**Hanging hydraulic log grapple for mini excavators**

**Who and why**
- Landowners and small forestry contractors run 700 to 1,000 kg mini excavators and load logs by hand.
- They order attachments from our dealer catalogue and fit them themselves.

**What it must do**
- Lift 150 kg and keep hold at 1.5 times that load over rough ground.
- Open to 700 mm between the tips.
- Carry single logs from 90 to 320 mm across, as well as brushwood and stones.
- Close fully in 1.5 s or less.
- Keep hold of the log if a hose bursts.
- Swing freely at least 40° each way about two crossed axes.

**What it fits**
- Boom eye 114 mm wide and 36 mm outside, with the carrier's own 28 mm pin.
- One double-acting oil supply: 150 to 180 bar, 6 l/min. The carrier's two hoses end in G1/4 nuts for a 60° cone.
- Buyers may later replace the hanger with a 1 t rotator. Its shaft is 39.5 mm and takes a 20 mm cross pin.

**Size and mass**
- At most 35 kg complete.
- At most 720 mm high, since these booms lift low.
- Ships standing open on an 800 x 600 mm half pallet.

**Use and care**
- Works outdoors in mud, rain and bark.
- Worn joints and seals are replaced without cutting or welding.

**Making and cost**
- 150 a year.
- Factory cost up to €900, for a dealer price near €1,900.
- We are a steel fabricator with a small machine shop. There is no money for patterns, moulds or dies, only for simple jigs.
- One person assembles it with hand tools.

The designer's answer:

**What the loads ask**

150 kg is about 1,500 N. The hardest simple case is a thin pole lying deep in the closed jaws. I take its whole weight at 200 mm from one jaw's pivot, which is 300 Nm, or 450 Nm over rough ground. The harsher structural case is a jam, where one jaw meets a stump and takes the cylinder's full force at 180 bar.

**Jaws that pass each other**

Jaws that meet tip to tip are simpler, but their throats have a 155 mm radius, so the space left between them is far too large for a 90 mm pole. One jaw therefore closes inside the other. The narrow jaw's cheeks stand 207 mm apart inside and the wide jaw's 241 mm, which leaves 11 mm between neighbouring cheek faces. Both jaws hang from the same 200 mm deep body. On the body only the pivot bosses differ, standing out 2.5 mm on one side and 19.5 mm on the other.

**One cylinder, lying across**

A vertical cylinder above the jaws is the obvious layout. With the pivots 264 mm up and 226 mm between its pins, it reaches 490 mm. The socket and hanger add 254 mm, which gives 744 mm even standing open, against a limit of 720. Two cylinders would fit, but they double the dearest assembly. So one cylinder lies across the body, and two flat links make the jaws move together. Toothed sectors could do that too, but their pitch radii would have to add up to the 282 mm between pivots.

The rod works a 62 mm lever on the wide jaw. The links run from high on that jaw to low on the narrow one, so the narrow jaw turns 113° while the wide one turns 90°. It gets ahead and curls inside. The barrel is pinned on the narrow jaw's own pivot axis. In an even grip the links pull 0.74 to 1.12 times the cylinder's push, so the two largely cancel there and spare the pivots.

**Choosing the bore**

With the jaws shut, the rod's arm is 51.6 mm and the links' arms are 29.8 and 16.2 mm. Shared evenly, each jaw gets force × 51.6 × 16.2 / (29.8 + 16.2), or force × 18.2 mm.

- A 32 mm bore gives 12.1 kN at 150 bar, so 219 Nm: too weak.
- A 50 mm bore needs 167 cm³ for the 85 mm stroke. At 100 cm³/s that takes 1.67 s: too slow.
- A 40 mm bore gives 18.8 kN, 342 Nm and 1.07 s.

The rod is 25 mm. If the return line is shut while closing, the rod end rises to 180 × 1,257 / 766 = 295 bar. The 5 mm barrel wall then sees 29.5 × (25² + 20²) / (25² − 20²) = 134 MPa, which S355 bears. The fittings are rated for 315 bar or more.

**Jaw heads and pivots**

In a jam the wide jaw takes 22.6 kN × 62 mm = 1,400 Nm. A 40 mm tube with a 20 mm bore carries this from two 10 mm levers out to the cheeks. Shared by both cheeks, it is 95 MPa of shear in the tube's 34.8 mm ends. The bores save 1.3 kg over two solid bars and cost 6% of the torsional strength between the cheeks.

The cylinder and links fill the space between the pivots, so each jaw turns on two short 20 mm pins. Each pivot sees about (22.6 + 4.2) / 2 = 13.4 kN in a jam. Held by the 6 mm cheek alone, a pin would load that hole with 13.4 kN × 19 mm = 255 Nm. An 8 mm lug on the tube therefore carries its inner end. The longer pin then bends to about 230 MPa, under a third of the yield near 750 of quenched and tempered 42CrMo4. Its 3 mm grease hole lies at that peak, so fatigue there has still to be worked out. Its surface is left unhardened because its locking flag is welded on beside the journal.

The ten joints of the jaws, links and cylinder each have a pressed, case-hardened bush and a grease nipple. The hanger's pins run in plain holes.

**Plate work without tooling**

A cast body would need a pattern, so the hood is one 6 mm S355 plate, laser-cut and folded four times. Bosses, ribs, lips and a slotted belly plate are welded to it. The jaws' cheeks, braces and tip plates are also 6 mm. Levers, lugs and links are 8 to 15 mm and laser-cut. Weld heat moves holes, so pivots and pin holes are reamed in line afterwards. The jig is a set of bars with spacing sleeves.

Tubes, bosses, pins and bushes are turned. The barrel is honed after its ports are welded on. Its gland screws in, so the seals can be changed.

**Hanger and socket**

Two 8 mm cheeks stand 116 mm apart round the 114 mm boom eye, with 28.25 mm holes. Below them, two legs straddle a 50 mm socket on a 20 mm cross pin at right angles to the boom pin. The socket's 40 mm bore takes the rotator's shaft, and the same cross hole pins it. A 30 mm hole in the roof drains it. Four M8 bolts hold its flange.

**Oil and hoses**

A bought overcentre valve is bolted directly to the cap-end port, so no hose lies between it and the trapped oil. It relieves at 210 bar, or 26.4 kN. A short steel pipe feeds the rod end. The carrier's hoses screw onto two G1/4 elbows at one open shoulder, and the grapple has no hoses of its own.

**Assembly and service**

1. Weld, ream and paint the weldments, then press in the bushes.
2. Bolt on the socket while its nuts are easy to reach.
3. Pin the cylinder and links to the wide jaw on the bench, feed them into the body and fit that jaw's pivot pins.
4. Offer up the narrow jaw. The barrel's pin goes in through a pivot that is still empty, and the link pins through 18 mm holes in the cheeks.
5. Lock these pins with M5 screws in the lever edges, then hang the grapple with the cross pin and two linch pins.

**Check against the brief**

- **150 kg:** met on paper for the thinnest pole, 342 Nm against 300. Without friction, thicker logs up to 320 mm should ask no more than 15 kN of the 18.8 available; to be tested.
- **1.5 times the load:** at 210 bar each closed jaw holds about 480 Nm against 450. The margin is small, so the valve's maker must confirm that it stays shut up to the 197 bar that 450 Nm asks; to be tested.
- **Opening:** met, 700 mm between the cheek tips.
- **90 to 320 mm logs:** the layout closes to about 73 mm; to be tested with poles, brushwood and stones.
- **Closing time:** met, 1.07 s at 6 l/min.
- **Burst hose:** the valve locks the closing side; to be tested.
- **Swing:** met about the cross pin, 82° each way, where the legs meet the flange bolts. About the boom pin the carrier's nose sets the limit. I expect 45°; to be tested on each carrier. First each nose must be drawn against the 74 mm between the boom pin's axis and the leg tops, as only 6 mm of height is left for longer cheeks.
- **Interfaces:** met for the boom eye and pin, the G1/4 hose nuts and the rotator shaft. The hoses' pressure rating must be checked on each carrier.
- **Mass:** met. The pieces add up to 29.3 kg, which is 3.3 kg over my first budget but still under 35.
- **Height:** met, 714 mm at most. It is 636 mm standing open, but as the jaws close their tips pass 342 mm below the pivots, which makes 372 + 342 = 714 mm. Hanger legs 15 mm longer below its floor would miss the limit by 9 mm and give the carrier's nose no more room.
- **Pallet:** met, 774 x 281 mm standing open.
- **Replaceable joints and seals:** met, with pressed bushes, screwed or clipped pins and a screwed gland. Worn holes in the hanger or socket mean a new hanger, which is pinned on, or a new socket, which is bolted on.
- **Outdoor use:** paint, greased joints and the slotted belly plate serve it; to be tested over a season.
- **Tooling:** met, with no pattern, mould or die.
- **One-person assembly:** to be tested. The heaviest lift into the body is the wide jaw with the cylinder and links, about 12 kg.
- **Cost:** not costed. Every piece must be priced at 150 a year against the €900 before release. One cylinder, flat laser-cut parts and simple jigs serve it.

Some weak spots stay open, and the first and the last also need a warning on the data label. A smooth block pinched between the tips may slip at 95 kg or less, and teeth would not bite wet stone, so the label forbids lifting anything that the jaws cannot close under. Buyers must still be asked whether that ban suits their stones. The label's print is not drawn in the model. If one cheek takes a whole jam, the wide tube's end reaches 190 MPa of shear against a yield near 205, before the brace and tip plate help. At the valve's 210 bar it would be 222 MPa, past yield, so their share must be calculated, or the tube's ends enlarged. The wide lever's lock-screw hole is also estimated close to yield in a jam, so that lever must be thickened unless a full sum at 210 bar clears it. The wide jaw's link nipples can be reached only with the jaws shut. The hanger has no swing brake. The carrier's hoses must bear 295 bar, so the catalogue and the data label must demand a pair rated for at least that, and a buyer with weaker hoses would have to pay for new ones. Buyers haven't agreed to this; if they refuse, the rod end needs a relief valve, which isn't in the model yet.

design.py (build123d, millimetres) builds the pieces and their assembly, and ends with product, the parts list, where each made piece names the folder of its shop programs. Its other words: bodies: what moves as one, the first standing still; joins: how the copies of a body hold; joints: a tree, each at 0 in the pose drawn; holds_by: the pair that keeps a setting, or hand, or load; flexible: thin and springy; stops: copies that meet at the end of a range; loops: pins that close a linkage; order: each copy with the way it comes from, and how far; show: about six seconds of the product at work; stands: false if it is held, hung or bolted down; mounted: what a wall, door or bench holds; prop: only held or worked on; part_of: the larger machine; carries: the load of its use; yearly: how many are made in a year; spec: the ratings, loads, sizes and flows of such a product; drives: what moves each axis; tools: tool points with their payload. Part 1 of 2:

FILE: design.py
"""Hydraulic log grapple for 150 kg, 700 mm opening, on a double-jointed hanger."""

from math import acos, atan2, cos, degrees, dist, radians, sin, tan

from build123d import *


# Stock and fits
PLATE, HEAVY_PLATE = 6, 8
LEVER_PLATE, LINK_PLATE = 10, 15
EDGE = 0.5  # lead-in on bores and bush ends
LEAD = 1  # lead-in on pins and tube ends
SIDE_PLAY = 1  # between the faces of two weldments
PIN_PLAY = 0.14  # greased pin in a steel bush, whose bore closes by 0.04 as it is pressed in
PRESS = 0.06  # ground bush in a reamed seat
WELD_PLAY = 0.2  # spigot in a cut hole
NOTCH_PLAY = 0.8  # rolled plate, up to 0.45 over its thickness, in a cut notch
PIN_D, SEAT_D = 20, 25
LINK_PIN_D, LINK_SEAT_D = 16, 20
G14_D, G14_PITCH = 13.157, 1.337  # G1/4 to ISO 228-1

# Hood
PIVOT_X, PIVOT_Z = 141, 264
HOOD_HALF, HOOD_BOTTOM, HOOD_KNEE, HOOD_TOP = 100, 215, 300, 382
HOOD_LEAN, BEND_R = 27, 14
ROOF_X, SHOULDER_SLOPE, BELLY_X, EAR_R = 56, 44, 92, 22
DRAIN_D = 30  # lets rain out of the socket
LIP_LENGTH, LIP_WAIST, LIP_FOOT, LIP_CORNER_R, LIP_PROUD = 36, 13, 7, 26, 3
BELLY_LENGTH, BELLY_SLOT, BELLY_SLOTS = 140, (150, 22), 3  # the slots pass dirt and the socket for the flange's nuts, and keep stubs out
LABEL, LABEL_T, LABEL_R, LABEL_UP = (100, 62), 0.5, 2, 39
BOSS_D = 40
BOSS_SPIGOT_D, BOSS_SPIGOT_L, PIVOT_BUSH_L = 34, 28, 30
LONG_BOSS, SHORT_BOSS = 19.5, 2.5  # how far each stands out of the hood
RIB_END, RIB_WAIST, RIB_TAPER = 20, 10, 70
HOOD_INSIDE = HOOD_HALF - PLATE
WALL_TOP = HOOD_KNEE - (BEND_R + PLATE) * tan(radians(HOOD_LEAN / 2))
ROOF_HALF = HOOD_HALF - (HOOD_TOP - HOOD_KNEE) * tan(radians(HOOD_LEAN)) - (BEND_R + PLATE) * tan(radians(45 - HOOD_LEAN / 2))

# Socket: the bore takes the 39.5 mm shaft of a 1 t rotator
FLANGE, FLANGE_R, FLANGE_BOLTS, BOLT_HOLE_D = (100, 90), 4, (78, 66), 9
WASHER_T = 1.6  # ISO 7089 M8
SOCKET_D, SOCKET_H = 50, 73
SOCKET_BORE, SOCKET_SPIGOT_D, SOCKET_SPIGOT_L = 40, 46, 5
FLANGE_TOP = HOOD_TOP + HEAVY_PLATE
CROSS_PIN_Z, CROSS_PIN_L, LINCH_X, LINCH_HOLE_D = 437, 122, 52, 5
LINCH_HEAD_R, LINCH_RING_R, LINCH_WIRE_D = 4.5, 20, 2.5

# Hanger, heights from the cross pin
LEG_INSIDE, LEG_R, LEG_TOP = 27.5, 28, 96
SADDLE_INSIDE, SADDLE_HALF, SADDLE_BOTTOM, SADDLE_WAIST, SADDLE_R = 58, 40, 63, 111, 29
BOOM_PIN_H, BOOM_PIN_D, BOOM_PLAY = 170, 28, 0.25
BOOM_HOLE_D = BOOM_PIN_D + BOOM_PLAY  # bored over the nominal size of the buyer's boom pin, so that a full-size one goes in
BOOM_EYE_D, BOOM_LOCK_D = 36, 8  # the carrier's eye, and the dowel that locks its pin in it
FLOOR_SLOT = (96, 18)
BAR_H = 17

# Jaws: x outward and y up from the pivot, in the open pose; circles are (x, y, radius), hollow where it is negative
OPENING, TIP_R, THROAT_R = 700, 6, 155
TIP_X = OPENING / 2 - PIVOT_X
TUBE_AT = (29, 38)
CHEEK_CIRCLES = [(0, 0, EAR_R), (22, -5, 38), (TIP_X - THROAT_R, -206, -THROAT_R), (TIP_X + TIP_R, TIP_R - PIVOT_Z, TIP_R), (96, -149, 150), (*TUBE_AT, 24)]
ACCESS_D = 18  # on the narrow jaw it lets the reamer, the link pin and the grease gun through
WIDE_INSIDE, NARROW_INSIDE = HOOD_HALF + LONG_BOSS + SIDE_PLAY, HOOD_HALF + SHORT_BOSS + SIDE_PLAY
TUBE_D, TUBE_END_D, TUBE_BORE, TUBE_PROUD = 40, 35, 20, 14
BRACE_W, BRACE_SLOPE, BRACE_NOTCH = 55, 31, 10
TIP_PLATE_AT, TIP_PLATE_W, TIP_PLATE_LEAN, TIP_PLATE_LAND, TIP_PLATE_BEVEL = (217.5, -263), 55, 15, 1.5, 30
FLAG_R, FLAG_TAIL_R, FLAG_REACH, FLAG_SCREW_D, FLAG_HOLE_D = 14, 8, 22, 6, 6.6
PIN_SPIGOT_D, PIN_SPIGOT_L = 16, 10

# Linkage: the rod turns the wide jaw, and the links pull the narrow jaw ahead of it, so that it curls inside the wide jaw's tip plate with 17 to spare
# The barrel is pinned on the narrow jaw's axis, so in an even grip the links' pull balances the cylinder's push and spares the pivots.
ROD_AT, HIGH_LINK_AT = (-57, 24), (-33, 17)  # on the wide jaw, clear of its cheeks
BARREL_AT, LOW_LINK_AT = (0, 0), (22, -22)  # on the narrow jaw, in line with holes in its cheeks
WIDE_PINS, NARROW_PINS = (ROD_AT, HIGH_LINK_AT), (BARREL_AT, LOW_LINK_AT)
RING_R, LUG_R, PIN_WAY_D = 26, 19, 22
LINK_EYE_R, LINK_W, LINK_BLEND_R, LINK_BUSH_L = 18, 15, 15, 20
EYE_D, EYE_W, EYE_FLAT, EYE_BUSH_L = 40, 52, 17.5, 50
LEVER_INSIDE = EYE_W / 2 + SIDE_PLAY
LEVER_OUTSIDE = LEVER_INSIDE + LEVER_PLATE
LUG_INSIDE = LEVER_OUTSIDE + LINK_BUSH_L + 2 * SIDE_PLAY
LINK_Y = (LEVER_OUTSIDE + LUG_INSIDE) / 2
LINK_RUN, LINK_RISE = 2 * PIVOT_X + LOW_LINK_AT[0] + HIGH_LINK_AT[0], HIGH_LINK_AT[1] - LOW_LINK_AT[1]
LINK_L = dist((0, 0), (LINK_RUN, LINK_RISE))
LOCK_D, LOCK_L, LOCK_HOLE_D, LOCK_HOLE_FLOOR, LOCK_SEAT = 5, 16, 5.5, 2, 4.5  # M5 screws in the levers' edges keep the pins from turning and sliding
LOCK_Y = LEVER_INSIDE + LEVER_PLATE / 2
NIPPLE_D, NIPPLE_THREAD_L, NIPPLE_DEPTH, GREASE_WAY_D, GREASE_HOLE_D = 6, 6, 8, 5, 3  # M6 x 1 for DIN 3405 nipples
GREASE_GROOVE_W, GREASE_GROOVE_DEPTH = 3, 0.5

# Cylinder, lengths from the barrel's pin
BORE, BARREL_D, ROD_D, STROKE = 40, 50, 25, 85
ROD_PLAY, SLIP = 0.1, 0.05  # the rod's play is before its 20 um of chrome
RAM_RUN, RAM_RISE = 2 * PIVOT_X + BARREL_AT[0] + ROD_AT[0], ROD_AT[1] - BARREL_AT[1]
RAM_L = dist((0, 0), (RAM_RUN, RAM_RISE))
NECK_D, NECK_L = 18, 4  # cap and rod taper to this at their eyes, which leaves an open groove all round for the weld
VEE_DEPTH, VEE_HALF = 4, 2.5  # the cap's seam goes right through the wall, onto the cap's spigot
BARREL_START, CAP_FLOOR, PISTON_START = 37, 47.5, 57
PISTON_D, PISTON_L, PISTON_THREAD_L = 39.6, 22, 12
STUD_D, STUD_SEAT_D, FINE_PITCH, STUD_RELIEF = 16, 17, 1.5, (13.8, 21.5, 2.5)
STUD_L = PISTON_START + PISTON_L - CAP_FLOOR
STUD_GROOVE = (14, 26, 2.7)  # grooves are (diameter, start, width); O-ring 14 x 2
GUIDE_GROOVES = [(37, 2.5, 4), (37, 15.5, 4)]
PISTON_GROOVE = (32.5, 9.4, 3.2)  # ISO 7425-1
GLAND_START = PISTON_START + PISTON_L + STROKE
GLAND_NOSE_D, GLAND_NOSE, GLAND_LAND, GLAND_SHOULDER, GLAND_L = 34, 4, 15, 31, 37
GLAND_THREAD_D, GLAND_PLAY, GLAND_RELIEF = 44, 0.08, (41.6, 28, 3)
GLAND_GROOVE, BACK_UP_T = (35.3, 6, 5.4), 1.4  # O-ring 35 x 3, with a back-up ring on its air side
ROD_SEAL_GROOVE, WIPER_GROOVE, WIPER_MOUTH_D = (33, 20, 6.3), (33, 31, 4), 30  # ISO 5597, ISO 6195
ROD_SEAL_H, WIPER_H, WIPER_LIP_H, PISTON_SEAL_H, GUIDE_RING_H = 5.7, 3.7, 6, 2.6, 3.9
GLAND_PCD, PISTON_PCD, SPANNER_D, SPANNER_DEPTH = 41, 30, 4, 4  # holes for a pin spanner
BARREL_END = GLAND_START + GLAND_SHOULDER
BARREL_THREAD_L, BARREL_CORE_D, SEAL_RAMP = 16.5, 42.4, 2.5
BARREL_RELIEF = (44.4, BARREL_END - BARREL_THREAD_L, 2.5)
PORTS = [PISTON_START - 2.5, GLAND_START + GLAND_NOSE / 2]
PORT_HOLE_D, PORT_D, PORT_H, PORT_SKIRT, PORT_CORE_D, PORT_THREAD_L = 4.5, 22, 15, 2, 11.8, 13

# Holding valve and its fittings, x from the cap-end port toward the barrel's eye
FITTING_BORE, FITTING_AF, FITTING_NUT_H = 4.5, 19, 6
SEAL_WASHER_T, BANJO_H, BANJO_D, BANJO_HOLE_D, BANJO_GALLERY_D, BANJO_BOLT_L = 1.5, 14, 22, 13.3, 17, 28
VALVE_BLOCK, VALVE_AT, VALVE_PORT_X, VALVE_PORT_DEPTH, CARTRIDGE_X = (50, 34, 30), (-41, 0, 5), -28, 14, -53
PIPE_D, PIPE_THREAD_D, PIPE_NOSE, PIPE_SOCKET, PIPE_NUT_GRIP = 8, 14, 10, 7, 8  # ISO 8434-1 8L
PIPE_NOSE_X = VALVE_AT[0] - VALVE_BLOCK[0] / 2 - PIPE_NOSE
PIPE_L = PORTS[1] - PORTS[0] + PIPE_NOSE_X + PIPE_SOCKET
ELBOW_STUD, ELBOW_H, ELBOW_BODY, ELBOW_NOSE, ELBOW_RISE = 9, 16, 16, 32, 20
ELBOW_GROOVE = (17, 0, 1.2)  # O-ring 13 x 1.5


def belt(circles):
    """The outline that a belt takes counter-clockwise round circles (x, y, radius); radius 0 is a corner."""
    runs = []
    for (x0, y0, r0), (x1, y1, r1) in zip(circles, circles[1:] + circles[:1]):
        out = atan2(y1 - y0, x1 - x0) - acos((r0 - r1) / dist((x0, y0), (x1, y1)))
        runs.append(((x0 + r0 * cos(out), y0 + r0 * sin(out)), (x1 + r1 * cos(out), y1 + r1 * sin(out)), r1))
    with BuildSketch(mode=Mode.PRIVATE) as outline:
        with BuildLine():
            for (start, end, radius), (onward, _, _) in zip(runs, runs[1:] + runs[:1]):
                run = Line(start, end)
                if radius:
                    TangentArc(end, onward, tangent=run % 1)
        make_face()
    return outline.sketch


def half_section(outside, inside=None):
    """The sketch that a turned piece is revolved from; contours are (diameter, z) with z rising."""
    inside = inside or [(0, outside[0][1]), (0, outside[-1][1])]
    with BuildSketch(Plane.XZ, mode=Mode.PRIVATE) as section:
        Polygon(*[(d / 2, z) for d, z in outside + inside[::-1]], align=None)
    return section.sketch


def shaft(d, start, end, edge=0):
    return [(d - 2 * edge, start), (d, start + edge), (d, end - edge), (d - 2 * edge, end)] if edge else [(d, start), (d, end)]


def bore(d, start, end, edge=EDGE):
    return [(d + 2 * edge, start), (d, start + edge), (d, end - edge), (d + 2 * edge, end)]


def ring_section(other_d, d, start, width):
    return half_section(shaft(max(d, other_d), start, start + width), shaft(min(d, other_d), start, start + width))


def hexagon(across_flats, z=0):
    with BuildSketch(Plane.XY.offset(z), mode=Mode.PRIVATE) as outline:
        RegularPolygon(across_flats / 2, 6, major_radius=False)
    return outline.sketch


# ---------------------------------------------------------------- body

HOOD_BENDS = [((HOOD_INSIDE - BEND_R, WALL_TOP), 0, HOOD_LEAN), ((ROOF_HALF, HOOD_TOP - PLATE - BEND_R), HOOD_LEAN, 90)]  # centre (y, z), from, to


def shoulder_x(centre, angle):
    """Half the hood's length where a bend begins or ends."""
    return ROOF_X + (HOOD_TOP - PLATE - centre[1] - BEND_R * sin(radians(angle))) / tan(radians(SHOULDER_SLOPE))


def hood_wall():
    top = shoulder_x(*HOOD_BENDS[0][:2])
    right = [(BELLY_X, HOOD_BOTTOM, 0), (PIVOT_X, PIVOT_Z, EAR_R), (top, WALL_TOP, 0)]
    with BuildSketch(mode=Mode.PRIVATE) as wall:
        add(belt(right + [(-x, z, r) for x, z, r in right[::-1]]))
        with Locations((PIVOT_X, PIVOT_Z), (-PIVOT_X, PIVOT_Z)):
            Circle(BOSS_SPIGOT_D / 2, mode=Mode.SUBTRACT)
    return wall.sketch


def make_hood():
    with BuildPart() as hood:
        with BuildSketch(Plane.YZ):
            for radius, mode in ((BEND_R + PLATE, Mode.ADD), (BEND_R, Mode.SUBTRACT)):
                side = [(HOOD_INSIDE - BEND_R + radius, HOOD_BOTTOM, 0)] + [(*centre, radius) for centre, _, _ in HOOD_BENDS]
                add(belt(side + [(-y, z, r) for y, z, r in side[::-1]]), mode=mode)
            with Locations((0, WALL_TOP)):
                Rectangle(2 * HOOD_HALF, HOOD_TOP, align=Align.MIN, mode=Mode.INTERSECT)
        extrude(amount=PIVOT_X + EAR_R)
        # The shoulder's edge stays square to the plate through both bends.
        for centre, start, end in HOOD_BENDS:
            steps = round((end - start) / 20)
            for share in (step / steps for step in range(steps + 1)):
                x = (1 - share) * shoulder_x(centre, start) + share * shoulder_x(centre, end)
                with BuildSketch(Plane(Pos(x, *centre) * Rot(start + share * (end - start), 0, 0))):
                    with Locations((0, BEND_R + PLATE / 2)):
                        Rectangle(PIVOT_X, 2 * PLATE, align=(Align.MIN, Align.CENTER))
        loft(ruled=True, mode=Mode.SUBTRACT)
        with Locations((ROOF_X, 0, HOOD_TOP)):
            Box(PIVOT_X, ROOF_HALF, PLATE, align=(Align.MIN, Align.MIN, Align.MAX), mode=Mode.SUBTRACT)
        with BuildSketch(Plane.XZ.offset(-HOOD_HALF)):
            add(hood_wall())
        extrude(amount=PLATE)
        mirror(about=Plane.YZ)
        mirror(about=Plane.XZ)
        with Locations((0, 0, HOOD_TOP)):
            Hole(DRAIN_D / 2, PLATE)
            with GridLocations(*FLANGE_BOLTS, 2, 2):
                Hole(BOLT_HOLE_D / 2, PLATE)
    return hood.part


def make_lip():
    top = ROOF_HALF + BEND_R * tan(radians(45 - HOOD_LEAN / 2))
    foot = top + LIP_LENGTH * sin(radians(SHOULDER_SLOPE)) * tan(radians(HOOD_LEAN))
    with BuildPart() as lip:
        with BuildSketch() as outline:
            with BuildLine():
                rim = Polyline((LIP_LENGTH, foot - LIP_FOOT), (LIP_LENGTH, foot), (0, top), (0, -top), (LIP_LENGTH, -foot), (LIP_LENGTH, LIP_FOOT - foot))
                ThreePointArc(rim @ 1, (LIP_WAIST, 0), rim @ 0)
            make_face()
            fillet(outline.vertices().group_by(Axis.X)[0], LIP_CORNER_R)
        extrude(amount=PLATE)
    return lip.part


def make_belly_plate():
    with BuildPart() as belly:
        with BuildSketch():
            Rectangle(BELLY_LENGTH, 2 * HOOD_INSIDE)
            with GridLocations(FLANGE_BOLTS[0] / 2, 0, BELLY_SLOTS, 1):
                SlotOverall(*BELLY_SLOT, rotation=90, mode=Mode.SUBTRACT)
        extrude(amount=PLATE)
    return belly.part


def boss_contours(proud):
    inner, spigot = -BOSS_SPIGOT_L, BOSS_SPIGOT_D - WELD_PLAY
    return [(spigot - 2 * EDGE, inner), (spigot, inner + EDGE), (spigot, 0), (BOSS_D, 0), (BOSS_D, proud - EDGE), (BOSS_D - 2 * EDGE, proud)], bore(SEAT_D, inner, proud)


def make_long_boss():
    with BuildPart() as boss:
        revolve(half_section(*boss_contours(LONG_BOSS)), Axis.Z)
    return boss.part


def make_short_boss():
    with BuildPart() as boss:
        revolve(half_section(*boss_contours(SHORT_BOSS)), Axis.Z)
    return boss.part


def make_wall_rib():
    """It runs from boss to boss inside the hood, and keeps the ears from bending."""
    end = PIVOT_X - (BOSS_SPIGOT_D - WELD_PLAY) / 2
    with BuildPart() as rib:
        with BuildSketch():
            Polygon((-end, 0), (end, 0), (end, RIB_END), (end - RIB_TAPER, RIB_WAIST), (RIB_TAPER - end, RIB_WAIST), (-end, RIB_END), align=None)
        extrude(amount=PLATE)
    return rib.part


def make_data_label():
    with BuildPart() as label:
        with BuildSketch():
            RectangleRounded(*LABEL, LABEL_R)
        extrude(amount=LABEL_T)
    return label.part


def make_socket_flange():
    with BuildPart() as flange:
        with BuildSketch():
            RectangleRounded(*FLANGE, FLANGE_R)
            Circle(SOCKET_SPIGOT_D / 2, mode=Mode.SUBTRACT)
            with GridLocations(*FLANGE_BOLTS, 2, 2):
                Circle(BOLT_HOLE_D / 2, mode=Mode.SUBTRACT)
        extrude(amount=HEAVY_PLATE)
    return flange.part


def socket_contours():
    spigot = SOCKET_SPIGOT_D - WELD_PLAY
    outside = [(spigot - 2 * EDGE, -SOCKET_SPIGOT_L), (spigot, EDGE - SOCKET_SPIGOT_L), (spigot, 0), (SOCKET_D, 0), (SOCKET_D, SOCKET_H - LEAD), (SOCKET_D - 2 * LEAD, SOCKET_H)]
    return outside, bore(SOCKET_BORE, -SOCKET_SPIGOT_L, SOCKET_H, LEAD)


def make_socket():
    with BuildPart() as socket:
        revolve(half_section(*socket_contours()), Axis.Z)
        with Locations(Pos(0, 0, CROSS_PIN_Z - FLANGE_TOP) * Rot(0, 90, 0)):
            Hole(PIN_D / 2)
    return socket.part


# ---------------------------------------------------------------- hanger

def make_hanger_cheek():
    with BuildPart() as cheek:
        with BuildSketch():
            add(belt([(SADDLE_HALF, SADDLE_BOTTOM, 0), (SADDLE_HALF, SADDLE_WAIST, 0), (0, BOOM_PIN_H, SADDLE_R), (-SADDLE_HALF, SADDLE_WAIST, 0), (-SADDLE_HALF, SADDLE_BOTTOM, 0)]))
            with Locations((0, BOOM_PIN_H)):
                Circle(BOOM_HOLE_D / 2, mode=Mode.SUBTRACT)
        extrude(amount=HEAVY_PLATE)
    return cheek.part


def make_hanger_leg():
    with BuildPart() as leg:
        with BuildSketch():
            add(belt([(0, 0, LEG_R), (SADDLE_INSIDE, SADDLE_BOTTOM, 0), (SADDLE_INSIDE, LEG_TOP, 0), (-SADDLE_INSIDE, LEG_TOP, 0), (-SADDLE_INSIDE, SADDLE_BOTTOM, 0)]))
            Circle(PIN_D / 2, mode=Mode.SUBTRACT)
        extrude(amount=HEAVY_PLATE)
    return leg.part


def make_hanger_floor():
    with BuildPart() as floor:
        with BuildSketch():
            Rectangle(2 * LEG_INSIDE, 2 * SADDLE_INSIDE)
            SlotOverall(*FLOOR_SLOT, rotation=90, mode=Mode.SUBTRACT)
        extrude(amount=PLATE)
    return floor.part


def make_hanger_bar():
    with BuildPart() as bar:
        with BuildSketch():
            Rectangle(2 * SADDLE_INSIDE, BAR_H, align=(Align.CENTER, Align.MAX))
        extrude(amount=HEAVY_PLATE)
    return bar.part


CROSS_PIN_CONTOUR = shaft(PIN_D - PIN_PLAY, -CROSS_PIN_L / 2, CROSS_PIN_L / 2, LEAD)


def make_cross_pin():
    with BuildPart() as pin:
        revolve(half_section(CROSS_PIN_CONTOUR), Axis.Z)
        with Locations(*[Pos(0, 0, z) * Rot(90, 0, 0) for z in (LINCH_X, -LINCH_X)]):
            Hole(LINCH_HOLE_D / 2)
    return pin.part


# ---------------------------------------------------------------- jaws

def make_jaw_cheek():
    with BuildPart() as cheek:
        with BuildSketch():
            add(belt(CHEEK_CIRCLES))
            for at, d in (((0, 0), PIN_D), (TUBE_AT, TUBE_END_D), (LOW_LINK_AT, ACCESS_D), ((FLAG_REACH, 0), FLAG_SCREW_D)):
                with Locations(at):
                    Circle(d / 2, mode=Mode.SUBTRACT)
        extrude(amount=PLATE)
    return cheek.part


def tube_contours(inside):
    end, d = inside + PLATE + TUBE_PROUD, TUBE_END_D - WELD_PLAY
    half = [(TUBE_D, inside), (d, inside), (d, end - LEAD), (d - 2 * LEAD, end)]
    return [(d, -z) for d, z in half[::-1]] + half, bore(TUBE_BORE, -end, end)


def make_wide_tube():
    with BuildPart() as tube:
        revolve(half_section(*tube_contours(WIDE_INSIDE)), Axis.Z)
    return tube.part


def make_narrow_tube():
    with BuildPart() as tube:
        revolve(half_section(*tube_contours(NARROW_INSIDE)), Axis.Z)
    return tube.part


def brace(inside):
    """Its notches pass round the levers and lugs on the tube."""
    with BuildPart() as plate:
        with BuildSketch():
            Rectangle(BRACE_W, 2 * inside, align=(Align.MIN, Align.CENTER))
            for start, thickness in ((LEVER_INSIDE, LEVER_PLATE), (LUG_INSIDE, HEAVY_PLATE)):
                with GridLocations(0, 2 * start + thickness, 1, 2):
                    Rectangle(2 * BRACE_NOTCH, thickness + NOTCH_PLAY, mode=Mode.SUBTRACT)
        extrude(amount=PLATE)
    return plate.part


def make_wide_brace():
    return brace(WIDE_INSIDE)


def make_narrow_brace():
    return brace(NARROW_INSIDE)


def tip_plate(inside):
    bevel = (PLATE - TIP_PLATE_LAND) / tan(radians(TIP_PLATE_BEVEL))
    with BuildPart() as plate:
        with BuildSketch(Plane.XZ):
            Polygon((0, 0), (TIP_PLATE_W, 0), (TIP_PLATE_W, PLATE), (bevel, PLATE), (0, TIP_PLATE_LAND), align=None)
        extrude(amount=inside, both=True)
    return plate.part


def make_wide_tip_plate():
    return tip_plate(WIDE_INSIDE)


def make_narrow_tip_plate():
    return tip_plate(NARROW_INSIDE)


def pin_places(pins):
    """A jaw's cylinder pin and link pin: x runs from the first to the second, and their lock screws come from -y."""
    (x0, y0), (x1, y1) = pins
    return [Pos(at) * Rot(0, 0, degrees(atan2(y1 - y0, x1 - x0))) for at in pins]


def lock_seat(z):
    return Pos(0, -LUG_R, z) * Rot(90, 0, 0)


def lever(pins):
    """It is slid onto a jaw's tube, beside the cylinder's eye, and carries the cylinder's pin and the inner end of a link pin."""
    places = pin_places(pins)
    lobes = [(place * Pos(x, 0)).position for place, x in zip(places, (-LOCK_SEAT, LOCK_SEAT))]
    with BuildPart() as plate:
        with BuildSketch():
            add(belt([(*TUBE_AT, RING_R), *[(lobe.X, lobe.Y, LUG_R) for lobe in lobes]]))
            for at, d in ((TUBE_AT, TUBE_D + WELD_PLAY), *zip(pins, (PIN_D, LINK_PIN_D))):
                with Locations(at):
                    Circle(d / 2, mode=Mode.SUBTRACT)
        extrude(amount=LEVER_PLATE)
        with Locations(*[place * lock_seat(LEVER_PLATE / 2) for place in places]):
            Hole(LOCK_D / 2, LUG_R)
    return plate.part


def make_wide_lever():
    return lever(WIDE_PINS)


def make_narrow_lever():
    return lever(NARROW_PINS)


def lug(link_at, *reliefs):
    """It is slid onto a jaw's tube, outside the link, and carries the outer end of the link pin and the inner end of a pivot pin."""
    lobes = sorted([(0, 0), link_at])
    with BuildPart() as plate:
        with BuildSketch():
            add(belt([(*TUBE_AT, RING_R), *[(*lobe, LUG_R) for lobe in lobes]]))
            for at, d in ((TUBE_AT, TUBE_D + WELD_PLAY), ((0, 0), PIN_D), (link_at, LINK_PIN_D), *reliefs):
                with Locations(at):
                    Circle(d / 2, mode=Mode.SUBTRACT)
        extrude(amount=HEAVY_PLATE)
    return plate.part


def make_wide_lug():
    return lug(HIGH_LINK_AT, (ROD_AT, PIN_WAY_D))


def make_narrow_lug():
    return lug(LOW_LINK_AT)


def make_link():
    with BuildPart() as link:
        with BuildSketch() as outline:
            Rectangle(LINK_L, LINK_W, align=(Align.MIN, Align.CENTER))
            with Locations((0, 0), (LINK_L, 0)):
                Circle(LINK_EYE_R)
            fillet([corner for corner in outline.vertices() if abs(corner.Y) > LINK_W / 4], LINK_BLEND_R)
            with Locations((0, 0), (LINK_L, 0)):
                Circle(LINK_SEAT_D / 2, mode=Mode.SUBTRACT)
        extrude(amount=LINK_PLATE)
    return link.part


# ---------------------------------------------------------------- pins and bushes

def make_pin_flag():
    with BuildPart() as flag:
        with BuildSketch():
            add(belt([(0, 0, FLAG_R), (FLAG_REACH, 0, FLAG_TAIL_R)]))
            Circle(PIN_SPIGOT_D / 2, mode=Mode.SUBTRACT)
            with Locations((FLAG_REACH, 0)):
                Circle(FLAG_HOLE_D / 2, mode=Mode.SUBTRACT)
        extrude(amount=PLATE)
    return flag.part


def grease_way(mouth, depth):
    """Drills the pin being built from the plane of its end: the nipple's thread, the way, and a cross hole at depth."""
    with Locations(mouth):
        Hole(NIPPLE_D / 2, NIPPLE_DEPTH)
        Hole(GREASE_WAY_D / 2, depth + GREASE_HOLE_D)
        with Locations(Pos(0, 0, -depth) * Rot(90, 0, 0)):
            Hole(GREASE_HOLE_D / 2)


PIVOT_BUSH_END = PLATE + SIDE_PLAY + PIVOT_BUSH_L  # from the cheek's outer face
PIVOT_GREASE_DEPTH = PIN_SPIGOT_L + PIVOT_BUSH_END - PIVOT_BUSH_L / 2


def pivot_pin_contour(inside, stock=0):
    d, spigot, length = PIN_D - PIN_PLAY + 2 * stock, PIN_SPIGOT_D - WELD_PLAY, inside + PLATE - LUG_INSIDE
    return [*shaft(d, -length, 0, LEAD + stock)[:2], (d, 0), (spigot, 0), *shaft(spigot, 0, PIN_SPIGOT_L, LEAD)[2:]]


def flagged_pin(inside):
    """It is borne on both sides of its bush, by the cheek and the lug"""
    with BuildPart() as pin:
        revolve(half_section(pivot_pin_contour(inside)), Axis.Z)
        grease_way(Pos(0, 0, PIN_SPIGOT_L), PIVOT_GREASE_DEPTH)
    return pin.part


def make_long_pivot_pin():
    return flagged_pin(WIDE_INSIDE)


def make_pivot_pin():
    return flagged_pin(NARROW_INSIDE)


def lock_holes(*heights):
    """Drills the pin being built for the tips of its lock screws."""
    with Locations(*[lock_seat(z) for z in heights]):
        Hole(LOCK_HOLE_D / 2, LUG_R - LOCK_HOLE_FLOOR)


CYLINDER_PIN_ENDS, LINK_PIN_ENDS = (-LEVER_OUTSIDE - LEAD, LEVER_OUTSIDE + LEAD), (LEVER_INSIDE, LUG_INSIDE + HEAVY_PLATE + LEAD)  # from the jaw's middle


def make_cylinder_pin():
    with BuildPart() as pin:
        revolve(half_section(shaft(PIN_D - PIN_PLAY, *CYLINDER_PIN_ENDS, LEAD)), Axis.Z)
        lock_holes(LOCK_Y, -LOCK_Y)
        with Locations((0, 0, CYLINDER_PIN_ENDS[1])):
            Hole(NIPPLE_D / 2, NIPPLE_DEPTH)  # M6 for the rod that pushes it in, turns it and pulls it
            Hole(GREASE_WAY_D / 2, NIPPLE_DEPTH + GREASE_HOLE_D)
    return pin.part


def make_link_pin():
    with BuildPart() as pin:
        revolve(half_section(shaft(LINK_PIN_D - PIN_PLAY, *LINK_PIN_ENDS, LEAD)), Axis.Z)
        lock_holes(LOCK_Y)
        grease_way(Pos(0, 0, LINK_PIN_ENDS[1]), LINK_PIN_ENDS[1] - LINK_Y)
    return pin.part


def bush_contours(d, seat, length, stock=0):
    groove = (d + 2 * GREASE_GROOVE_DEPTH, (length - GREASE_GROOVE_W) / 2, GREASE_GROOVE_W)
    return shaft(seat + PRESS + 2 * stock, 0, length, EDGE + stock), bore(d - 2 * stock, 0, length, EDGE + stock), groove


def bush(d, seat, length):
    outside, inside, groove = bush_contours(d, seat, length)
    with BuildPart() as sleeve:
        revolve(half_section(outside, inside), Axis.Z)
        revolve(ring_section(d, *groove), Axis.Z, mode=Mode.SUBTRACT)
    return sleeve.part


def make_pivot_bush():
    return bush(PIN_D, SEAT_D, PIVOT_BUSH_L)


def make_eye_bush():
    with BuildPart() as sleeve:
        add(bush(PIN_D, SEAT_D, EYE_BUSH_L))
        with Locations(Pos(0, 0, EYE_BUSH_L / 2) * EYE_NIPPLE):
            Hole(GREASE_WAY_D / 2, EYE_D / 2)
    return sleeve.part


def make_link_bush():
    return bush(LINK_PIN_D, LINK_SEAT_D, LINK_BUSH_L)


# ---------------------------------------------------------------- cylinder

EYE_CONTOURS = shaft(EYE_D, -EYE_W / 2, EYE_W / 2, LEAD), bore(SEAT_D, -EYE_W / 2, EYE_W / 2)
EYE_NIPPLE = Pos(0, EYE_D / 2) * Rot(-90, 0, 0)


def make_cylinder_eye():
    with BuildPart() as eye:
        revolve(half_section(*EYE_CONTOURS), Axis.Z)
        split(bisect_by=Plane.YZ.offset(EYE_FLAT), keep=Keep.BOTTOM)
        with Locations(EYE_NIPPLE):
            Hole(NIPPLE_D / 2, EYE_D / 2)
    return eye.part


CAP_CONTOUR = [(NECK_D, EYE_FLAT), (BARREL_D, EYE_FLAT + (BARREL_D - NECK_D) / 2), (BARREL_D, BARREL_START - VEE_HALF), (BARREL_D - 2 * VEE_DEPTH, BARREL_START),
               (BORE - WELD_PLAY, BARREL_START), *shaft(BORE - WELD_PLAY, BARREL_START, CAP_FLOOR, EDGE)[2:]]


def make_barrel_cap():
    with BuildPart() as cap:
        revolve(half_section(CAP_CONTOUR), Axis.Z)
    return cap.part


def barrel_contours():
    thread_end = BARREL_END - BARREL_THREAD_L
    outside = [(BARREL_D - 2 * VEE_DEPTH, BARREL_START), (BARREL_D, BARREL_START + VEE_HALF), *shaft(BARREL_D, BARREL_START, BARREL_END, EDGE)[2:]]
    inside = [*bore(BORE, BARREL_START, thread_end)[:2], (BORE, thread_end - SEAL_RAMP), (BARREL_CORE_D, thread_end), (GLAND_THREAD_D, thread_end), *bore(GLAND_THREAD_D, thread_end, BARREL_END)[2:]]
    return outside, inside


def port_seat(along):
    """Where a port stands on the barrel, whose top is +x."""
    return Pos(BARREL_D / 2, 0, along) * Rot(0, 90, 0)


def make_barrel():
    with BuildPart() as barrel:
        revolve(half_section(*barrel_contours()), Axis.Z)
        revolve(ring_section(BORE, *BARREL_RELIEF), Axis.Z, mode=Mode.SUBTRACT)
        with Locations(*[port_seat(along) for along in PORTS]):
            Hole(PORT_HOLE_D / 2, BARREL_D - BORE)
    return barrel.part


PORT_CONTOUR = [(PORT_D, -PORT_SKIRT), *shaft(PORT_D, 0, PORT_H, EDGE)[2:]]


def make_port_boss():
    """Its foot is hollowed to sit on the barrel's full wall."""
    with BuildPart() as boss:
        revolve(half_section(PORT_CONTOUR), Axis.Z)
        with Locations((0, 0, -BARREL_D / 2)):
            Cylinder(BARREL_D / 2, BARREL_D, rotation=(0, 90, 0), mode=Mode.SUBTRACT)
        with Locations((0, 0, PORT_H)):
            CounterBoreHole(PORT_CORE_D / 2, G14_D / 2, PORT_THREAD_L)
    return boss.part


def rod_contour(stock=0):
    """From the end of the M16 x 1.5 stud, which lies on the cap when the jaws are open."""
    d, end = ROD_D - ROD_PLAY + 2 * stock, RAM_L - EYE_FLAT - CAP_FLOOR
    seat = shaft(STUD_SEAT_D - SLIP + 2 * stock, sum(STUD_RELIEF[1:]), STUD_L)
    return [(STUD_D - 2.4, 0), (STUD_D, 1.2), (STUD_D, seat[0][1]), *seat, (d - 2, STUD_L), (d, STUD_L + SEAL_RAMP), (d, end - NECK_L), (NECK_D, end)]


def make_piston_rod():
    with BuildPart() as rod:
        revolve(half_section(rod_contour()), Axis.Z)
        for groove in (STUD_RELIEF, STUD_GROOVE):
            revolve(ring_section(ROD_D, *groove), Axis.Z, mode=Mode.SUBTRACT)
    return rod.part


PISTON_CONTOURS = shaft(PISTON_D, 0, PISTON_L, EDGE), [*bore(STUD_D, 0, PISTON_L)[:2], (STUD_D, PISTON_THREAD_L), (STUD_SEAT_D, PISTON_THREAD_L), *bore(STUD_SEAT_D, 0, PISTON_L, 0.8)[2:]]


def make_piston():
    with BuildPart() as piston:
        revolve(half_section(*PISTON_CONTOURS), Axis.Z)
        for groove in (*GUIDE_GROOVES, PISTON_GROOVE):
            revolve(ring_section(BORE, *groove), Axis.Z, mode=Mode.SUBTRACT)
        with Locations(Rot(180, 0, 0)), PolarLocations(PISTON_PCD / 2, 2):
            Hole(SPANNER_D / 2, SPANNER_DEPTH)
    return piston.part


GLAND_CONTOURS = ([*shaft(GLAND_NOSE_D, 0, GLAND_NOSE, EDGE)[:2], (GLAND_NOSE_D, GLAND_NOSE),
                   *shaft(BORE - GLAND_PLAY, GLAND_NOSE, GLAND_LAND, EDGE)[:2], (BORE - GLAND_PLAY, GLAND_LAND),
                   *shaft(GLAND_THREAD_D, GLAND_LAND, GLAND_SHOULDER, LEAD)[:2], (GLAND_THREAD_D, GLAND_SHOULDER),
                   *shaft(BARREL_D, GLAND_SHOULDER, GLAND_L, EDGE)],
                  [*bore(ROD_D, 0, GLAND_L)[:2], (ROD_D, WIPER_GROOVE[1]), (WIPER_MOUTH_D, WIPER_GROOVE[1]), *bore(WIPER_MOUTH_D, 0, GLAND_L)[2:]])


def make_gland():
    with BuildPart() as gland:
        revolve(half_section(*GLAND_CONTOURS), Axis.Z)
        for groove in (GLAND_GROOVE, GLAND_RELIEF):
            revolve(ring_section(GLAND_THREAD_D, *groove), Axis.Z, mode=Mode.SUBTRACT)
        for groove in (ROD_SEAL_GROOVE, WIPER_GROOVE):
            revolve(ring_section(ROD_D, *groove), Axis.Z, mode=Mode.SUBTRACT)
        with Locations((0, 0, GLAND_L)), PolarLocations(GLAND_PCD / 2, 2):
            Hole(SPANNER_D / 2, SPANNER_DEPTH)
    return gland.part


# ---------------------------------------------------------------- bought parts, to their catalogue sizes

def make_ring(inside, outside, height):
    with BuildPart() as ring:
        revolve(ring_section(inside, outside, 0, height), Axis.Z)
    return ring.part


def make_guide_ring():
    with BuildPart() as ring:
        revolve(ring_section(GUIDE_GROOVES[0][0], BORE - SLIP, 0, GUIDE_RING_H), Axis.Z)
        Box(BORE, 1.5, BORE, align=(Align.MIN, Align.CENTER, Align.CENTER), mode=Mode.SUBTRACT)
    return ring.part


def make_o_ring(inside, cord):
    with BuildPart() as ring:
        Torus((inside + cord) / 2, cord / 2)
    return ring.part


def make_piston_seal():
    with BuildPart() as seal:
        revolve(half_section(shaft(BORE + 1, 0, PISTON_SEAL_H, 0.9), shaft(PISTON_GROOVE[0], 0, PISTON_SEAL_H)), Axis.Z)
    return seal.part


def make_rod_seal():
    """A U-cup whose lips point to -z."""
    with BuildPart() as seal:
        revolve(half_section(shaft(ROD_SEAL_GROOVE[0], 0, ROD_SEAL_H), [(ROD_D - 1.1, 0), (ROD_D - 1.1, 1), (ROD_D, ROD_SEAL_H / 2), (ROD_D, ROD_SEAL_H)]), Axis.Z)
        revolve(ring_section(ROD_D + 2.5, ROD_D + 5.5, 0, ROD_SEAL_H / 2), Axis.Z, mode=Mode.SUBTRACT)
    return seal.part


def make_wiper():
    outside = [*shaft(WIPER_GROOVE[0], 0, WIPER_H), (WIPER_MOUTH_D - 1, WIPER_H), (ROD_D + 1, WIPER_LIP_H)]
    with BuildPart() as wiper:
        revolve(half_section(outside, [(ROD_D + 1, 0), (ROD_D + 1, WIPER_H), (ROD_D - 0.7, WIPER_LIP_H)]), Axis.Z)
    return wiper.part


def make_hex_bolt(d, length, across_flats, head):
    with BuildPart() as bolt:
        extrude(hexagon(across_flats), amount=head)
        revolve(half_section(shaft(1.2 * across_flats, 0, head, across_flats / 9)), Axis.Z, mode=Mode.INTERSECT)
        revolve(half_section([*shaft(d, -length, 0, 0.6)[:2], (d, 0)]), Axis.Z)
    return bolt.part


def make_nut(d, across_flats, height, collar=0):
    with BuildPart() as nut:
        extrude(hexagon(across_flats), amount=height)
        revolve(half_section(shaft(1.2 * across_flats, 0, height, across_flats / 9)), Axis.Z, mode=Mode.INTERSECT)
        if collar:
            revolve(half_section([(0.94 * across_flats, height), (0.8 * across_flats, height + collar)]), Axis.Z)
        Hole(d / 2)
    return nut.part


def make_lock_screw():
    with BuildPart() as screw:
        revolve(half_section([*shaft(LOCK_D, -LOCK_L, 0, 0.6)[:2], (LOCK_D, 0), (8.5, 0), *shaft(8.5, 0, LOCK_D, EDGE)[2:]]), Axis.Z)
        extrude(hexagon(4, LOCK_D), amount=-2.75, mode=Mode.SUBTRACT)
    return screw.part


def make_grease_nipple():
    with BuildPart() as nipple:
        add(make_hex_bolt(NIPPLE_D, NIPPLE_THREAD_L, 7, 3))
        revolve(half_section([(2, 1.5), (5, 3)]), Axis.Z, mode=Mode.SUBTRACT)
    return nipple.part


BOOM_LOCK = Rot(-90, 0, 0)


def make_boom_pin():
    end = SADDLE_INSIDE + HEAVY_PLATE + LEAD
    with BuildPart() as pin:
        revolve(half_section(shaft(BOOM_PIN_D, -end, end, LEAD)), Axis.Z)
        with Locations(BOOM_LOCK):
            Hole(BOOM_LOCK_D / 2)
    return pin.part


def make_boom_eye():
    end = SADDLE_INSIDE - SIDE_PLAY
    with BuildPart() as eye:
        revolve(half_section(shaft(BOOM_EYE_D, -end, end), bore(BOOM_PIN_D + PIN_PLAY, -end, end)), Axis.Z)
        with Locations(BOOM_LOCK):
            Hole(BOOM_LOCK_D / 2)
    return eye.part


def make_boom_dowel():
    with BuildPart() as dowel:
        revolve(half_section(shaft(BOOM_LOCK_D, 0, BOOM_EYE_D, BOOM_LOCK_D / 10)), Axis.Z)
    return dowel.part


LINCH_RING = Pos(0, 13, 0.5) * Rot(-5, 0, 0) * Pos(0, -LINCH_RING_R, 0)


def make_linch_pin():
    """The shank runs along y; the ring snaps over the end of the cross pin."""
    with BuildPart() as pin:
        with BuildSketch():
            Polygon((0, -34), (1.2, -34), (2.25, -31), (2.25, 10), (LINCH_HEAD_R, 10), (LINCH_HEAD_R, 15), (3.5, 16), (0, 16), align=None)
        revolve(axis=Axis.Y)
        with Locations(LINCH_RING):
            Torus(LINCH_RING_R, LINCH_WIRE_D / 2 + 0.05, mode=Mode.SUBTRACT)
    return pin.part


def make_linch_ring():
    with BuildPart() as ring:
        Torus(LINCH_RING_R, LINCH_WIRE_D / 2)
    return ring.part


def make_banjo_bolt():
    feed = SEAL_WASHER_T + BANJO_H / 2
    with BuildPart() as bolt:
        add(make_hex_bolt(G14_D, BANJO_BOLT_L, FITTING_AF, FITTING_NUT_H))
        with Locations((0, 0, -BANJO_BOLT_L)):
            Hole(3, BANJO_BOLT_L - feed + 3)
        with Locations(Pos(0, 0, -feed) * Rot(0, 90, 0)):
            Hole(FITTING_BORE / 2)
    return bolt.part


def banjo_bore():
    """The bolt's hole and the oil gallery round it, in the piece being built."""
    Cylinder(BANJO_GALLERY_D / 2, BANJO_H / 2, mode=Mode.SUBTRACT)
    Hole(BANJO_HOLE_D / 2)


def make_banjo():
    """Its steel pipe runs along z from the middle of the eye."""
    with BuildPart() as banjo:
        revolve(half_section([(12, 0), (12, 16), *shaft(PIPE_D, 16, PIPE_L)]), Axis.Z)
        with Locations(Rot(0, 90, 0)):
            Cylinder(BANJO_D / 2, BANJO_H)
            banjo_bore()
        with Locations((0, 0, PIPE_L)):
            Hole(FITTING_BORE / 2, PIPE_L)
    return banjo.part


def make_pipe_nut():
    with BuildPart() as nut:
        add(make_nut(PIPE_D, 17, 15))
        Hole(PIPE_THREAD_D / 2, PIPE_NUT_GRIP)
    return nut.part


VALVE_PORTS = [Pos(VALVE_PORT_X, side * VALVE_BLOCK[1] / 2, VALVE_AT[2]) * Rot(0, -ELBOW_RISE, 0) * Rot(-90 * side, 0, 0) for side in (1, -1)]  # close, open
VALVE_NOSE = Pos(PIPE_NOSE_X, 0, BANJO_H / 2) * Rot(0, -90, 0)


def make_holding_valve():
    """Its foot is a banjo eye."""
    close, back = [(port * Pos(0, 0, -(ELBOW_STUD + VALVE_PORT_DEPTH) / 2)).position for port in VALVE_PORTS]
    bend = (VALVE_NOSE * Pos(0, 0, -PIPE_NOSE)).position
    with BuildPart() as valve:
        with Locations(VALVE_AT):
            Box(*VALVE_BLOCK)
        chamfer(valve.edges().filter_by(Axis.X), LEAD)
        extrude(belt([(0, 0, BANJO_D / 2), (-BANJO_D, BANJO_D / 2, 0), (-BANJO_D, -BANJO_D / 2, 0)]), amount=BANJO_H)
        with Locations((CARTRIDGE_X, 0, VALVE_AT[2] + VALVE_BLOCK[2] / 2)):
            add(make_nut(PIPE_D, FITTING_AF, FITTING_NUT_H))
            Cylinder(6, 2 * FITTING_NUT_H, align=(Align.CENTER, Align.CENTER, Align.MIN))
        with Locations(VALVE_NOSE):
            Cylinder(PIPE_THREAD_D / 2, PIPE_NOSE, align=(Align.CENTER, Align.CENTER, Align.MAX))
            CounterBoreHole(3, PIPE_D / 2, PIPE_SOCKET, PIPE_NOSE + 2)
        with Locations((0, 0, BANJO_H / 2)):
            banjo_bore()
        with Locations(*VALVE_PORTS):
            Hole(G14_D / 2, VALVE_PORT_DEPTH)
        for start, end in ((close, Vector(0, 0, BANJO_H / 2)), (back, bend)):
            with Locations(Plane((start + end) / 2, z_dir=end - start)):
                Cylinder(FITTING_BORE / 2, (end - start).length, mode=Mode.SUBTRACT)
    return valve.part


ELBOW_MOUTH = Pos(ELBOW_NOSE, 0, ELBOW_H) * Rot(0, 90, 0)


def make_supply_elbow():
    with BuildPart() as elbow:
        add(make_hex_bolt(G14_D, ELBOW_STUD, FITTING_AF, FITTING_NUT_H))
        revolve(ring_section(G14_D, *ELBOW_GROOVE), Axis.Z, mode=Mode.SUBTRACT)
        with Locations((0, 0, FITTING_NUT_H)):
            Box(ELBOW_BODY, ELBOW_BODY, ELBOW_H + ELBOW_BODY / 2 - FITTING_NUT_H, align=(Align.CENTER, Align.CENTER, Align.MIN))
        with Locations(ELBOW_MOUTH):
            Cylinder(G14_D / 2, ELBOW_NOSE, align=(Align.CENTER, Align.CENTER, Align.MAX))
            CounterSinkHole(FITTING_BORE / 2, 5, ELBOW_NOSE, counter_sink_angle=60)  # ISO 8434-6 cone
        with Locations((0, 0, -ELBOW_STUD)):
            Hole(3, ELBOW_STUD + ELBOW_H + 3)
    return elbow.part


# ---------------------------------------------------------------- places

OVER, HALF_TURN = Rot(180, 0, 0), Rot(0, 0, 180)
WIDE = Pos(PIVOT_X, 0, PIVOT_Z) * Rot(90, 0, 0)
NARROW = HALF_TURN * WIDE
SADDLE = Pos(0, 0, CROSS_PIN_Z) * Rot(90, 0, 0)
LEGS = Rot(0, 0, 90) * SADDLE
BOOM = SADDLE * Pos(0, BOOM_PIN_H)
LINKS = NARROW * Pos(LOW_LINK_AT) * Rot(0, 0, degrees(atan2(LINK_RISE, -LINK_RUN))) * OVER
RAM = HALF_TURN * Pos(PIVOT_X + BARREL_AT[0], 0, PIVOT_Z + BARREL_AT[1]) * Rot(0, degrees(atan2(-RAM_RUN, RAM_RISE)), 0)
PISTON, GLAND = RAM * Pos(0, 0, PISTON_START), RAM * Pos(0, 0, GLAND_START)
EYES = [RAM * Pos(0, 0, along) * Rot(0, turn, 0) * Rot(90, 0, 0) for along, turn in ((0, -90), (RAM_L, 90))]
PORT_TOPS = [RAM * port_seat(along) * Pos(0, 0, PORT_H) for along in PORTS]
VALVE = PORT_TOPS[0] * Pos(0, 0, SEAL_WASHER_T)
BANJO = PORT_TOPS[1] * Pos(0, 0, SEAL_WASHER_T + BANJO_H / 2) * Rot(0, 90, 0)
ELBOWS = [VALVE * port for port in VALVE_PORTS]
BOLTS = [Pos(i * FLANGE_BOLTS[0] / 2, j * FLANGE_BOLTS[1] / 2) for i in (1, -1) for j in (-1, 1)]
LIP = Pos(ROOF_X, 0, HOOD_TOP - PLATE) * Rot(0, SHOULDER_SLOPE, 0) * Pos(0, 0, LIP_PROUD - PLATE)
LABEL_PLACE = Pos(0, -HOOD_HALF, HOOD_KNEE) * Rot(90 - HOOD_LEAN, 0, 0) * Pos(0, LABEL_UP)
BRACE = Pos(TUBE_AT) * Rot(0, 0, -BRACE_SLOPE) * Pos(TUBE_D / 2, -PLATE / 2) * Rot(-90, 0, 0)
TIP_PLATE = Pos(TIP_PLATE_AT) * Rot(0, 0, 90 - TIP_PLATE_LEAN) * Rot(-90, 0, 0)


def up(z):
    return Pos(0, 0, z)


def plates(frame, inside, thickness):
    """Two like plates, one each side of the frame's middle."""
    return [frame * up(inside), frame * up(-inside - thickness)]


def ends(frames, distance):
    """Both ends of each frame's axis, facing outward."""
    return [frame * turn * up(distance) for frame in frames for turn in (Location(), OVER)]


PIVOTS = ends([WIDE], WIDE_INSIDE + PLATE) + ends([NARROW], NARROW_INSIDE + PLATE)
(ROD_PIN, HIGH_PIN), (BARREL_PIN, LOW_PIN) = ([jaw * place for place in pin_places(pins)] for jaw, pins in ((WIDE, WIDE_PINS), (NARROW, NARROW_PINS)))
RAM_PINS = [ROD_PIN, BARREL_PIN]
LINK_PINS = [pin * turn for pin in (HIGH_PIN, LOW_PIN) for turn in (Location(), Rot(0, 180, 0))]
LOCKS = [pin * lock_seat(z) for pin in (ROD_PIN, HIGH_PIN, BARREL_PIN, LOW_PIN) for z in (LOCK_Y, -LOCK_Y)]
RIBS = [up(PIVOT_Z) * turn * Pos(0, -HOOD_INSIDE, -PLATE / 2) for turn in (Location(), OVER)]

if __name__ == "__main__":
    lip, long_boss, short_boss, wall_rib = make_lip(), make_long_boss(), make_short_boss(), make_wall_rib()
    hanger_cheek, hanger_leg, hanger_bar = make_hanger_cheek(), make_hanger_leg(), make_hanger_bar()
    linch_pin, linch_ring = make_linch_pin(), make_linch_ring()
    jaw_cheek, link, pin_flag = make_jaw_cheek(), make_link(), make_pin_flag()
    wide_lever, wide_lug, narrow_lever, narrow_lug = make_wide_lever(), make_wide_lug(), make_narrow_lever(), make_narrow_lug()
    long_pivot_pin, pivot_pin, cylinder_pin, link_pin = make_long_pivot_pin(), make_pivot_pin(), make_cylinder_pin(), make_link_pin()
    pivot_bush, eye_bush, link_bush = make_pivot_bush(), make_eye_bush(), make_link_bush()
    cylinder_eye, port_boss = make_cylinder_eye(), make_port_boss()
    flange_bolt, flange_washer, flange_nut = make_hex_bolt(8, 30, 13, 5.3), make_ring(8.4, 16, WASHER_T), make_nut(8, 13, 6.8, 2.4)
    flag_screw, lock_screw, nipple = make_hex_bolt(FLAG_SCREW_D, 12, 10, 4), make_lock_screw(), make_grease_nipple()

    guide_ring, seal_washer = make_guide_ring(), make_ring(14, 20, SEAL_WASHER_T)
    banjo_bolt, supply_elbow, elbow_ring = make_banjo_bolt(), make_supply_elbow(), make_o_ring(13, 1.5)

    assembly = Compound(children=[
        Location() * make_hood(),  # Hood-1
        *[turn * LIP * lip for turn in (Location(), HALF_TURN)],  # Lip
        up(HOOD_BOTTOM) * make_belly_plate(),  # Belly plate-1
        *[place * long_boss for place in ends([WIDE], HOOD_HALF)],  # Long boss
        *[place * short_boss for place in ends([NARROW], HOOD_HALF)],  # Short boss
        *[place * wall_rib for place in RIBS],  # Wall rib
        *[place * up(-PIVOT_BUSH_END) * pivot_bush for place in PIVOTS],  # Pivot bush
        LABEL_PLACE * make_data_label(),  # Data label-1
        up(HOOD_TOP) * make_socket_flange(),  # Socket flange-1
        up(FLANGE_TOP) * make_socket(),  # Socket-1
        *[place * up(z) * flange_washer for z in (FLANGE_TOP, HOOD_TOP - PLATE - WASHER_T) for place in BOLTS],  # Flange washer
        *[place * up(FLANGE_TOP + WASHER_T) * flange_bolt for place in BOLTS],  # Flange bolt
        *[place * up(HOOD_TOP - PLATE - WASHER_T) * OVER * flange_nut for place in BOLTS],  # Flange nut

        BOOM * make_boom_pin(),  # Boom pin-1
        BOOM * make_boom_eye(),  # Boom eye-1
        BOOM * BOOM_LOCK * up(-BOOM_EYE_D / 2) * make_boom_dowel(),  # Boom dowel-1
        *[place * hanger_cheek for place in plates(SADDLE, SADDLE_INSIDE, HEAVY_PLATE)],  # Hanger cheek
        *[place * hanger_leg for place in plates(LEGS, LEG_INSIDE, HEAVY_PLATE)],  # Hanger leg
        up(CROSS_PIN_Z + SADDLE_BOTTOM) * make_hanger_floor(),  # Hanger floor-1
        *[place * hanger_bar for place in plates(LEGS * Pos(0, SADDLE_BOTTOM), LEG_INSIDE - HEAVY_PLATE, HEAVY_PLATE)],  # Hanger bar
        LEGS * make_cross_pin(),  # Cross pin-1
        *[turn * LEGS * up(LINCH_X) * linch_pin for turn in (Location(), HALF_TURN)],  # Linch pin
        *[turn * LEGS * up(LINCH_X) * LINCH_RING * linch_ring for turn in (Location(), HALF_TURN)],  # Linch ring

        *[place * jaw_cheek for place in plates(WIDE, WIDE_INSIDE, PLATE) + plates(NARROW, NARROW_INSIDE, PLATE)],  # Jaw cheek
        WIDE * Pos(TUBE_AT) * make_wide_tube(),  # Wide tube-1
        WIDE * BRACE * make_wide_brace(),  # Wide brace-1
        WIDE * TIP_PLATE * make_wide_tip_plate(),  # Wide tip plate-1
        *[place * wide_lever for place in plates(WIDE, LEVER_INSIDE, LEVER_PLATE)],  # Wide lever
        *[place * wide_lug for place in plates(WIDE, LUG_INSIDE, HEAVY_PLATE)],  # Wide lug
        NARROW * Pos(TUBE_AT) * make_narrow_tube(),  # Narrow tube-1
        NARROW * BRACE * make_narrow_brace(),  # Narrow brace-1
        NARROW * TIP_PLATE * make_narrow_tip_plate(),  # Narrow tip plate-1
        *[place * narrow_lever for place in plates(NARROW, LEVER_INSIDE, LEVER_PLATE)],  # Narrow lever
        *[place * narrow_lug for place in plates(NARROW, LUG_INSIDE, HEAVY_PLATE)],  # Narrow lug
        *[place * long_pivot_pin for place in PIVOTS[:2]],  # Long pivot pin
        *[place * pivot_pin for place in PIVOTS[2:]],  # Pivot pin
        *[place * pin_flag for place in PIVOTS],  # Pin flag
        *[place * Pos(FLAG_REACH, 0, PLATE) * flag_screw for place in PIVOTS],  # Flag screw

        *[LINKS * up(y - LINK_PLATE / 2) * link for y in (LINK_Y, -LINK_Y)],  # Link
        *[LINKS * Pos(along, 0, y - LINK_BUSH_L / 2) * link_bush for y in (LINK_Y, -LINK_Y) for along in (0, LINK_L)],  # Link bush
        *[place * link_pin for place in LINK_PINS],  # Link pin
        *[place * cylinder_pin for place in RAM_PINS],  # Cylinder pin
        *[place * lock_screw for place in LOCKS],  # Lock screw
        *[place * up(PIN_SPIGOT_L) * nipple for place in PIVOTS],  # Grease nipple
        *[place * up(LINK_PIN_ENDS[1]) * nipple for place in LINK_PINS],  # Grease nipple
        *[place * EYE_NIPPLE * nipple for place in EYES],  # Grease nipple

        *[place * cylinder_eye for place in EYES],  # Cylinder eye
        *[place * up(-EYE_BUSH_L / 2) * eye_bush for place in EYES],  # Eye bush
        RAM * make_barrel_cap(),  # Barrel cap-1
        RAM * make_barrel(),  # Barrel-1
        *[place * up(-PORT_H) * port_boss for place in PORT_TOPS],  # Port boss
        GLAND * make_gland(),  # Gland-1
        GLAND * up(GLAND_GROOVE[1] + (GLAND_GROOVE[2] - BACK_UP_T) / 2) * make_o_ring(35, 3),  # Gland O-ring-1
        GLAND * up(sum(GLAND_GROOVE[1:]) - BACK_UP_T) * make_ring(GLAND_GROOVE[0], BORE, BACK_UP_T),  # Back-up ring-1
        GLAND * up(sum(ROD_SEAL_GROOVE[1:]) - ROD_SEAL_H) * make_rod_seal(),  # Rod seal-1
        GLAND * up(WIPER_GROOVE[1]) * make_wiper(),  # Wiper-1
        RAM * up(CAP_FLOOR) * make_piston_rod(),  # Piston rod-1
        RAM * up(CAP_FLOOR + STUD_GROOVE[1] + STUD_GROOVE[2] / 2) * make_o_ring(14, 2),  # Piston O-ring-1
        PISTON * make_piston(),  # Piston-1
        PISTON * up(PISTON_GROOVE[1] + (PISTON_GROOVE[2] - PISTON_SEAL_H) / 2) * make_piston_seal(),  # Piston seal-1
        *[PISTON * up(start) * guide_ring for _, start, _ in GUIDE_GROOVES],  # Guide ring
        PISTON * OVER * make_nut(STUD_D, 24, 8),  # Piston nut-1

        *[place * up(z) * seal_washer for z in (0, SEAL_WASHER_T + BANJO_H) for place in PORT_TOPS],  # Sealing washer
        VALVE * make_holding_valve(),  # Holding valve-1
        VALVE * VALVE_NOSE * up(-PIPE_NUT_GRIP) * make_pipe_nut(),  # Pipe nut-1
        BANJO * make_banjo(),  # Banjo-1
        *[place * up(2 * SEAL_WASHER_T + BANJO_H) * banjo_bolt for place in PORT_TOPS],  # Banjo bolt
        *[place * supply_elbow for place in ELBOWS],  # Supply elbow
        *[place * up(ELBOW_GROOVE[2] / 2) * elbow_ring for place in ELBOWS],  # Elbow O-ring
    ])


# ---------------------------------------------------------------- product

BLUE, BLACK = "#084c9e paint", "black paint"
S355, C45, ALLOY_STEEL, CASE_STEEL, IRON = "structural steel S355", "steel C45", "alloy steel 42CrMo4", "case-hardening steel 16MnCr5", "cast iron"
PAYLOAD_KG, PAYLOAD_N, PEAK_BAR, RELIEF_BAR = 150, 1500, 180, 210
RATED_N, PEAK_N = 18800, 22600  # the cylinder's push, closing, at 150 and 180 bar; opening, it pulls 11,500 and 13,800 N
JAW_SWING, NARROW_SWING, SIDE_SWING, BOOM_SWING = 90, 113, 82.4, 45
POLE_ARM = 200  # of the smallest log's weight, about the narrow jaw's pivot
PIN_FLOAT = LINCH_X - LINCH_HEAD_R - LEG_INSIDE - HEAVY_PLATE
X, Y, Z = Vector(1, 0, 0), Vector(0, 1, 0), Vector(0, 0, 1)


def copies(name, *numbers):
    return [f"{name}-{number}" for number in numbers]


def point(place, z=0):
    return list((place * up(z)).position)


def axis(place):
    return Plane(place).z_dir


def made(material, finish, *names, **more):
    return {name: {"folder": name.lower().replace(" ", "_"), "material": material, "finish": finish, **more} for name in names}


def thread(male, d, pitch, start, end, place=Location()):
    return {"male": male, "d": d, "pitch": pitch, "from": point(place, start), "to": point(place, end)}


def put(names, way=None, travel=0):
    step = {"put": [names] if isinstance(names, str) else names}
    return step if way is None else {**step, "from": list(way), "travel": travel}
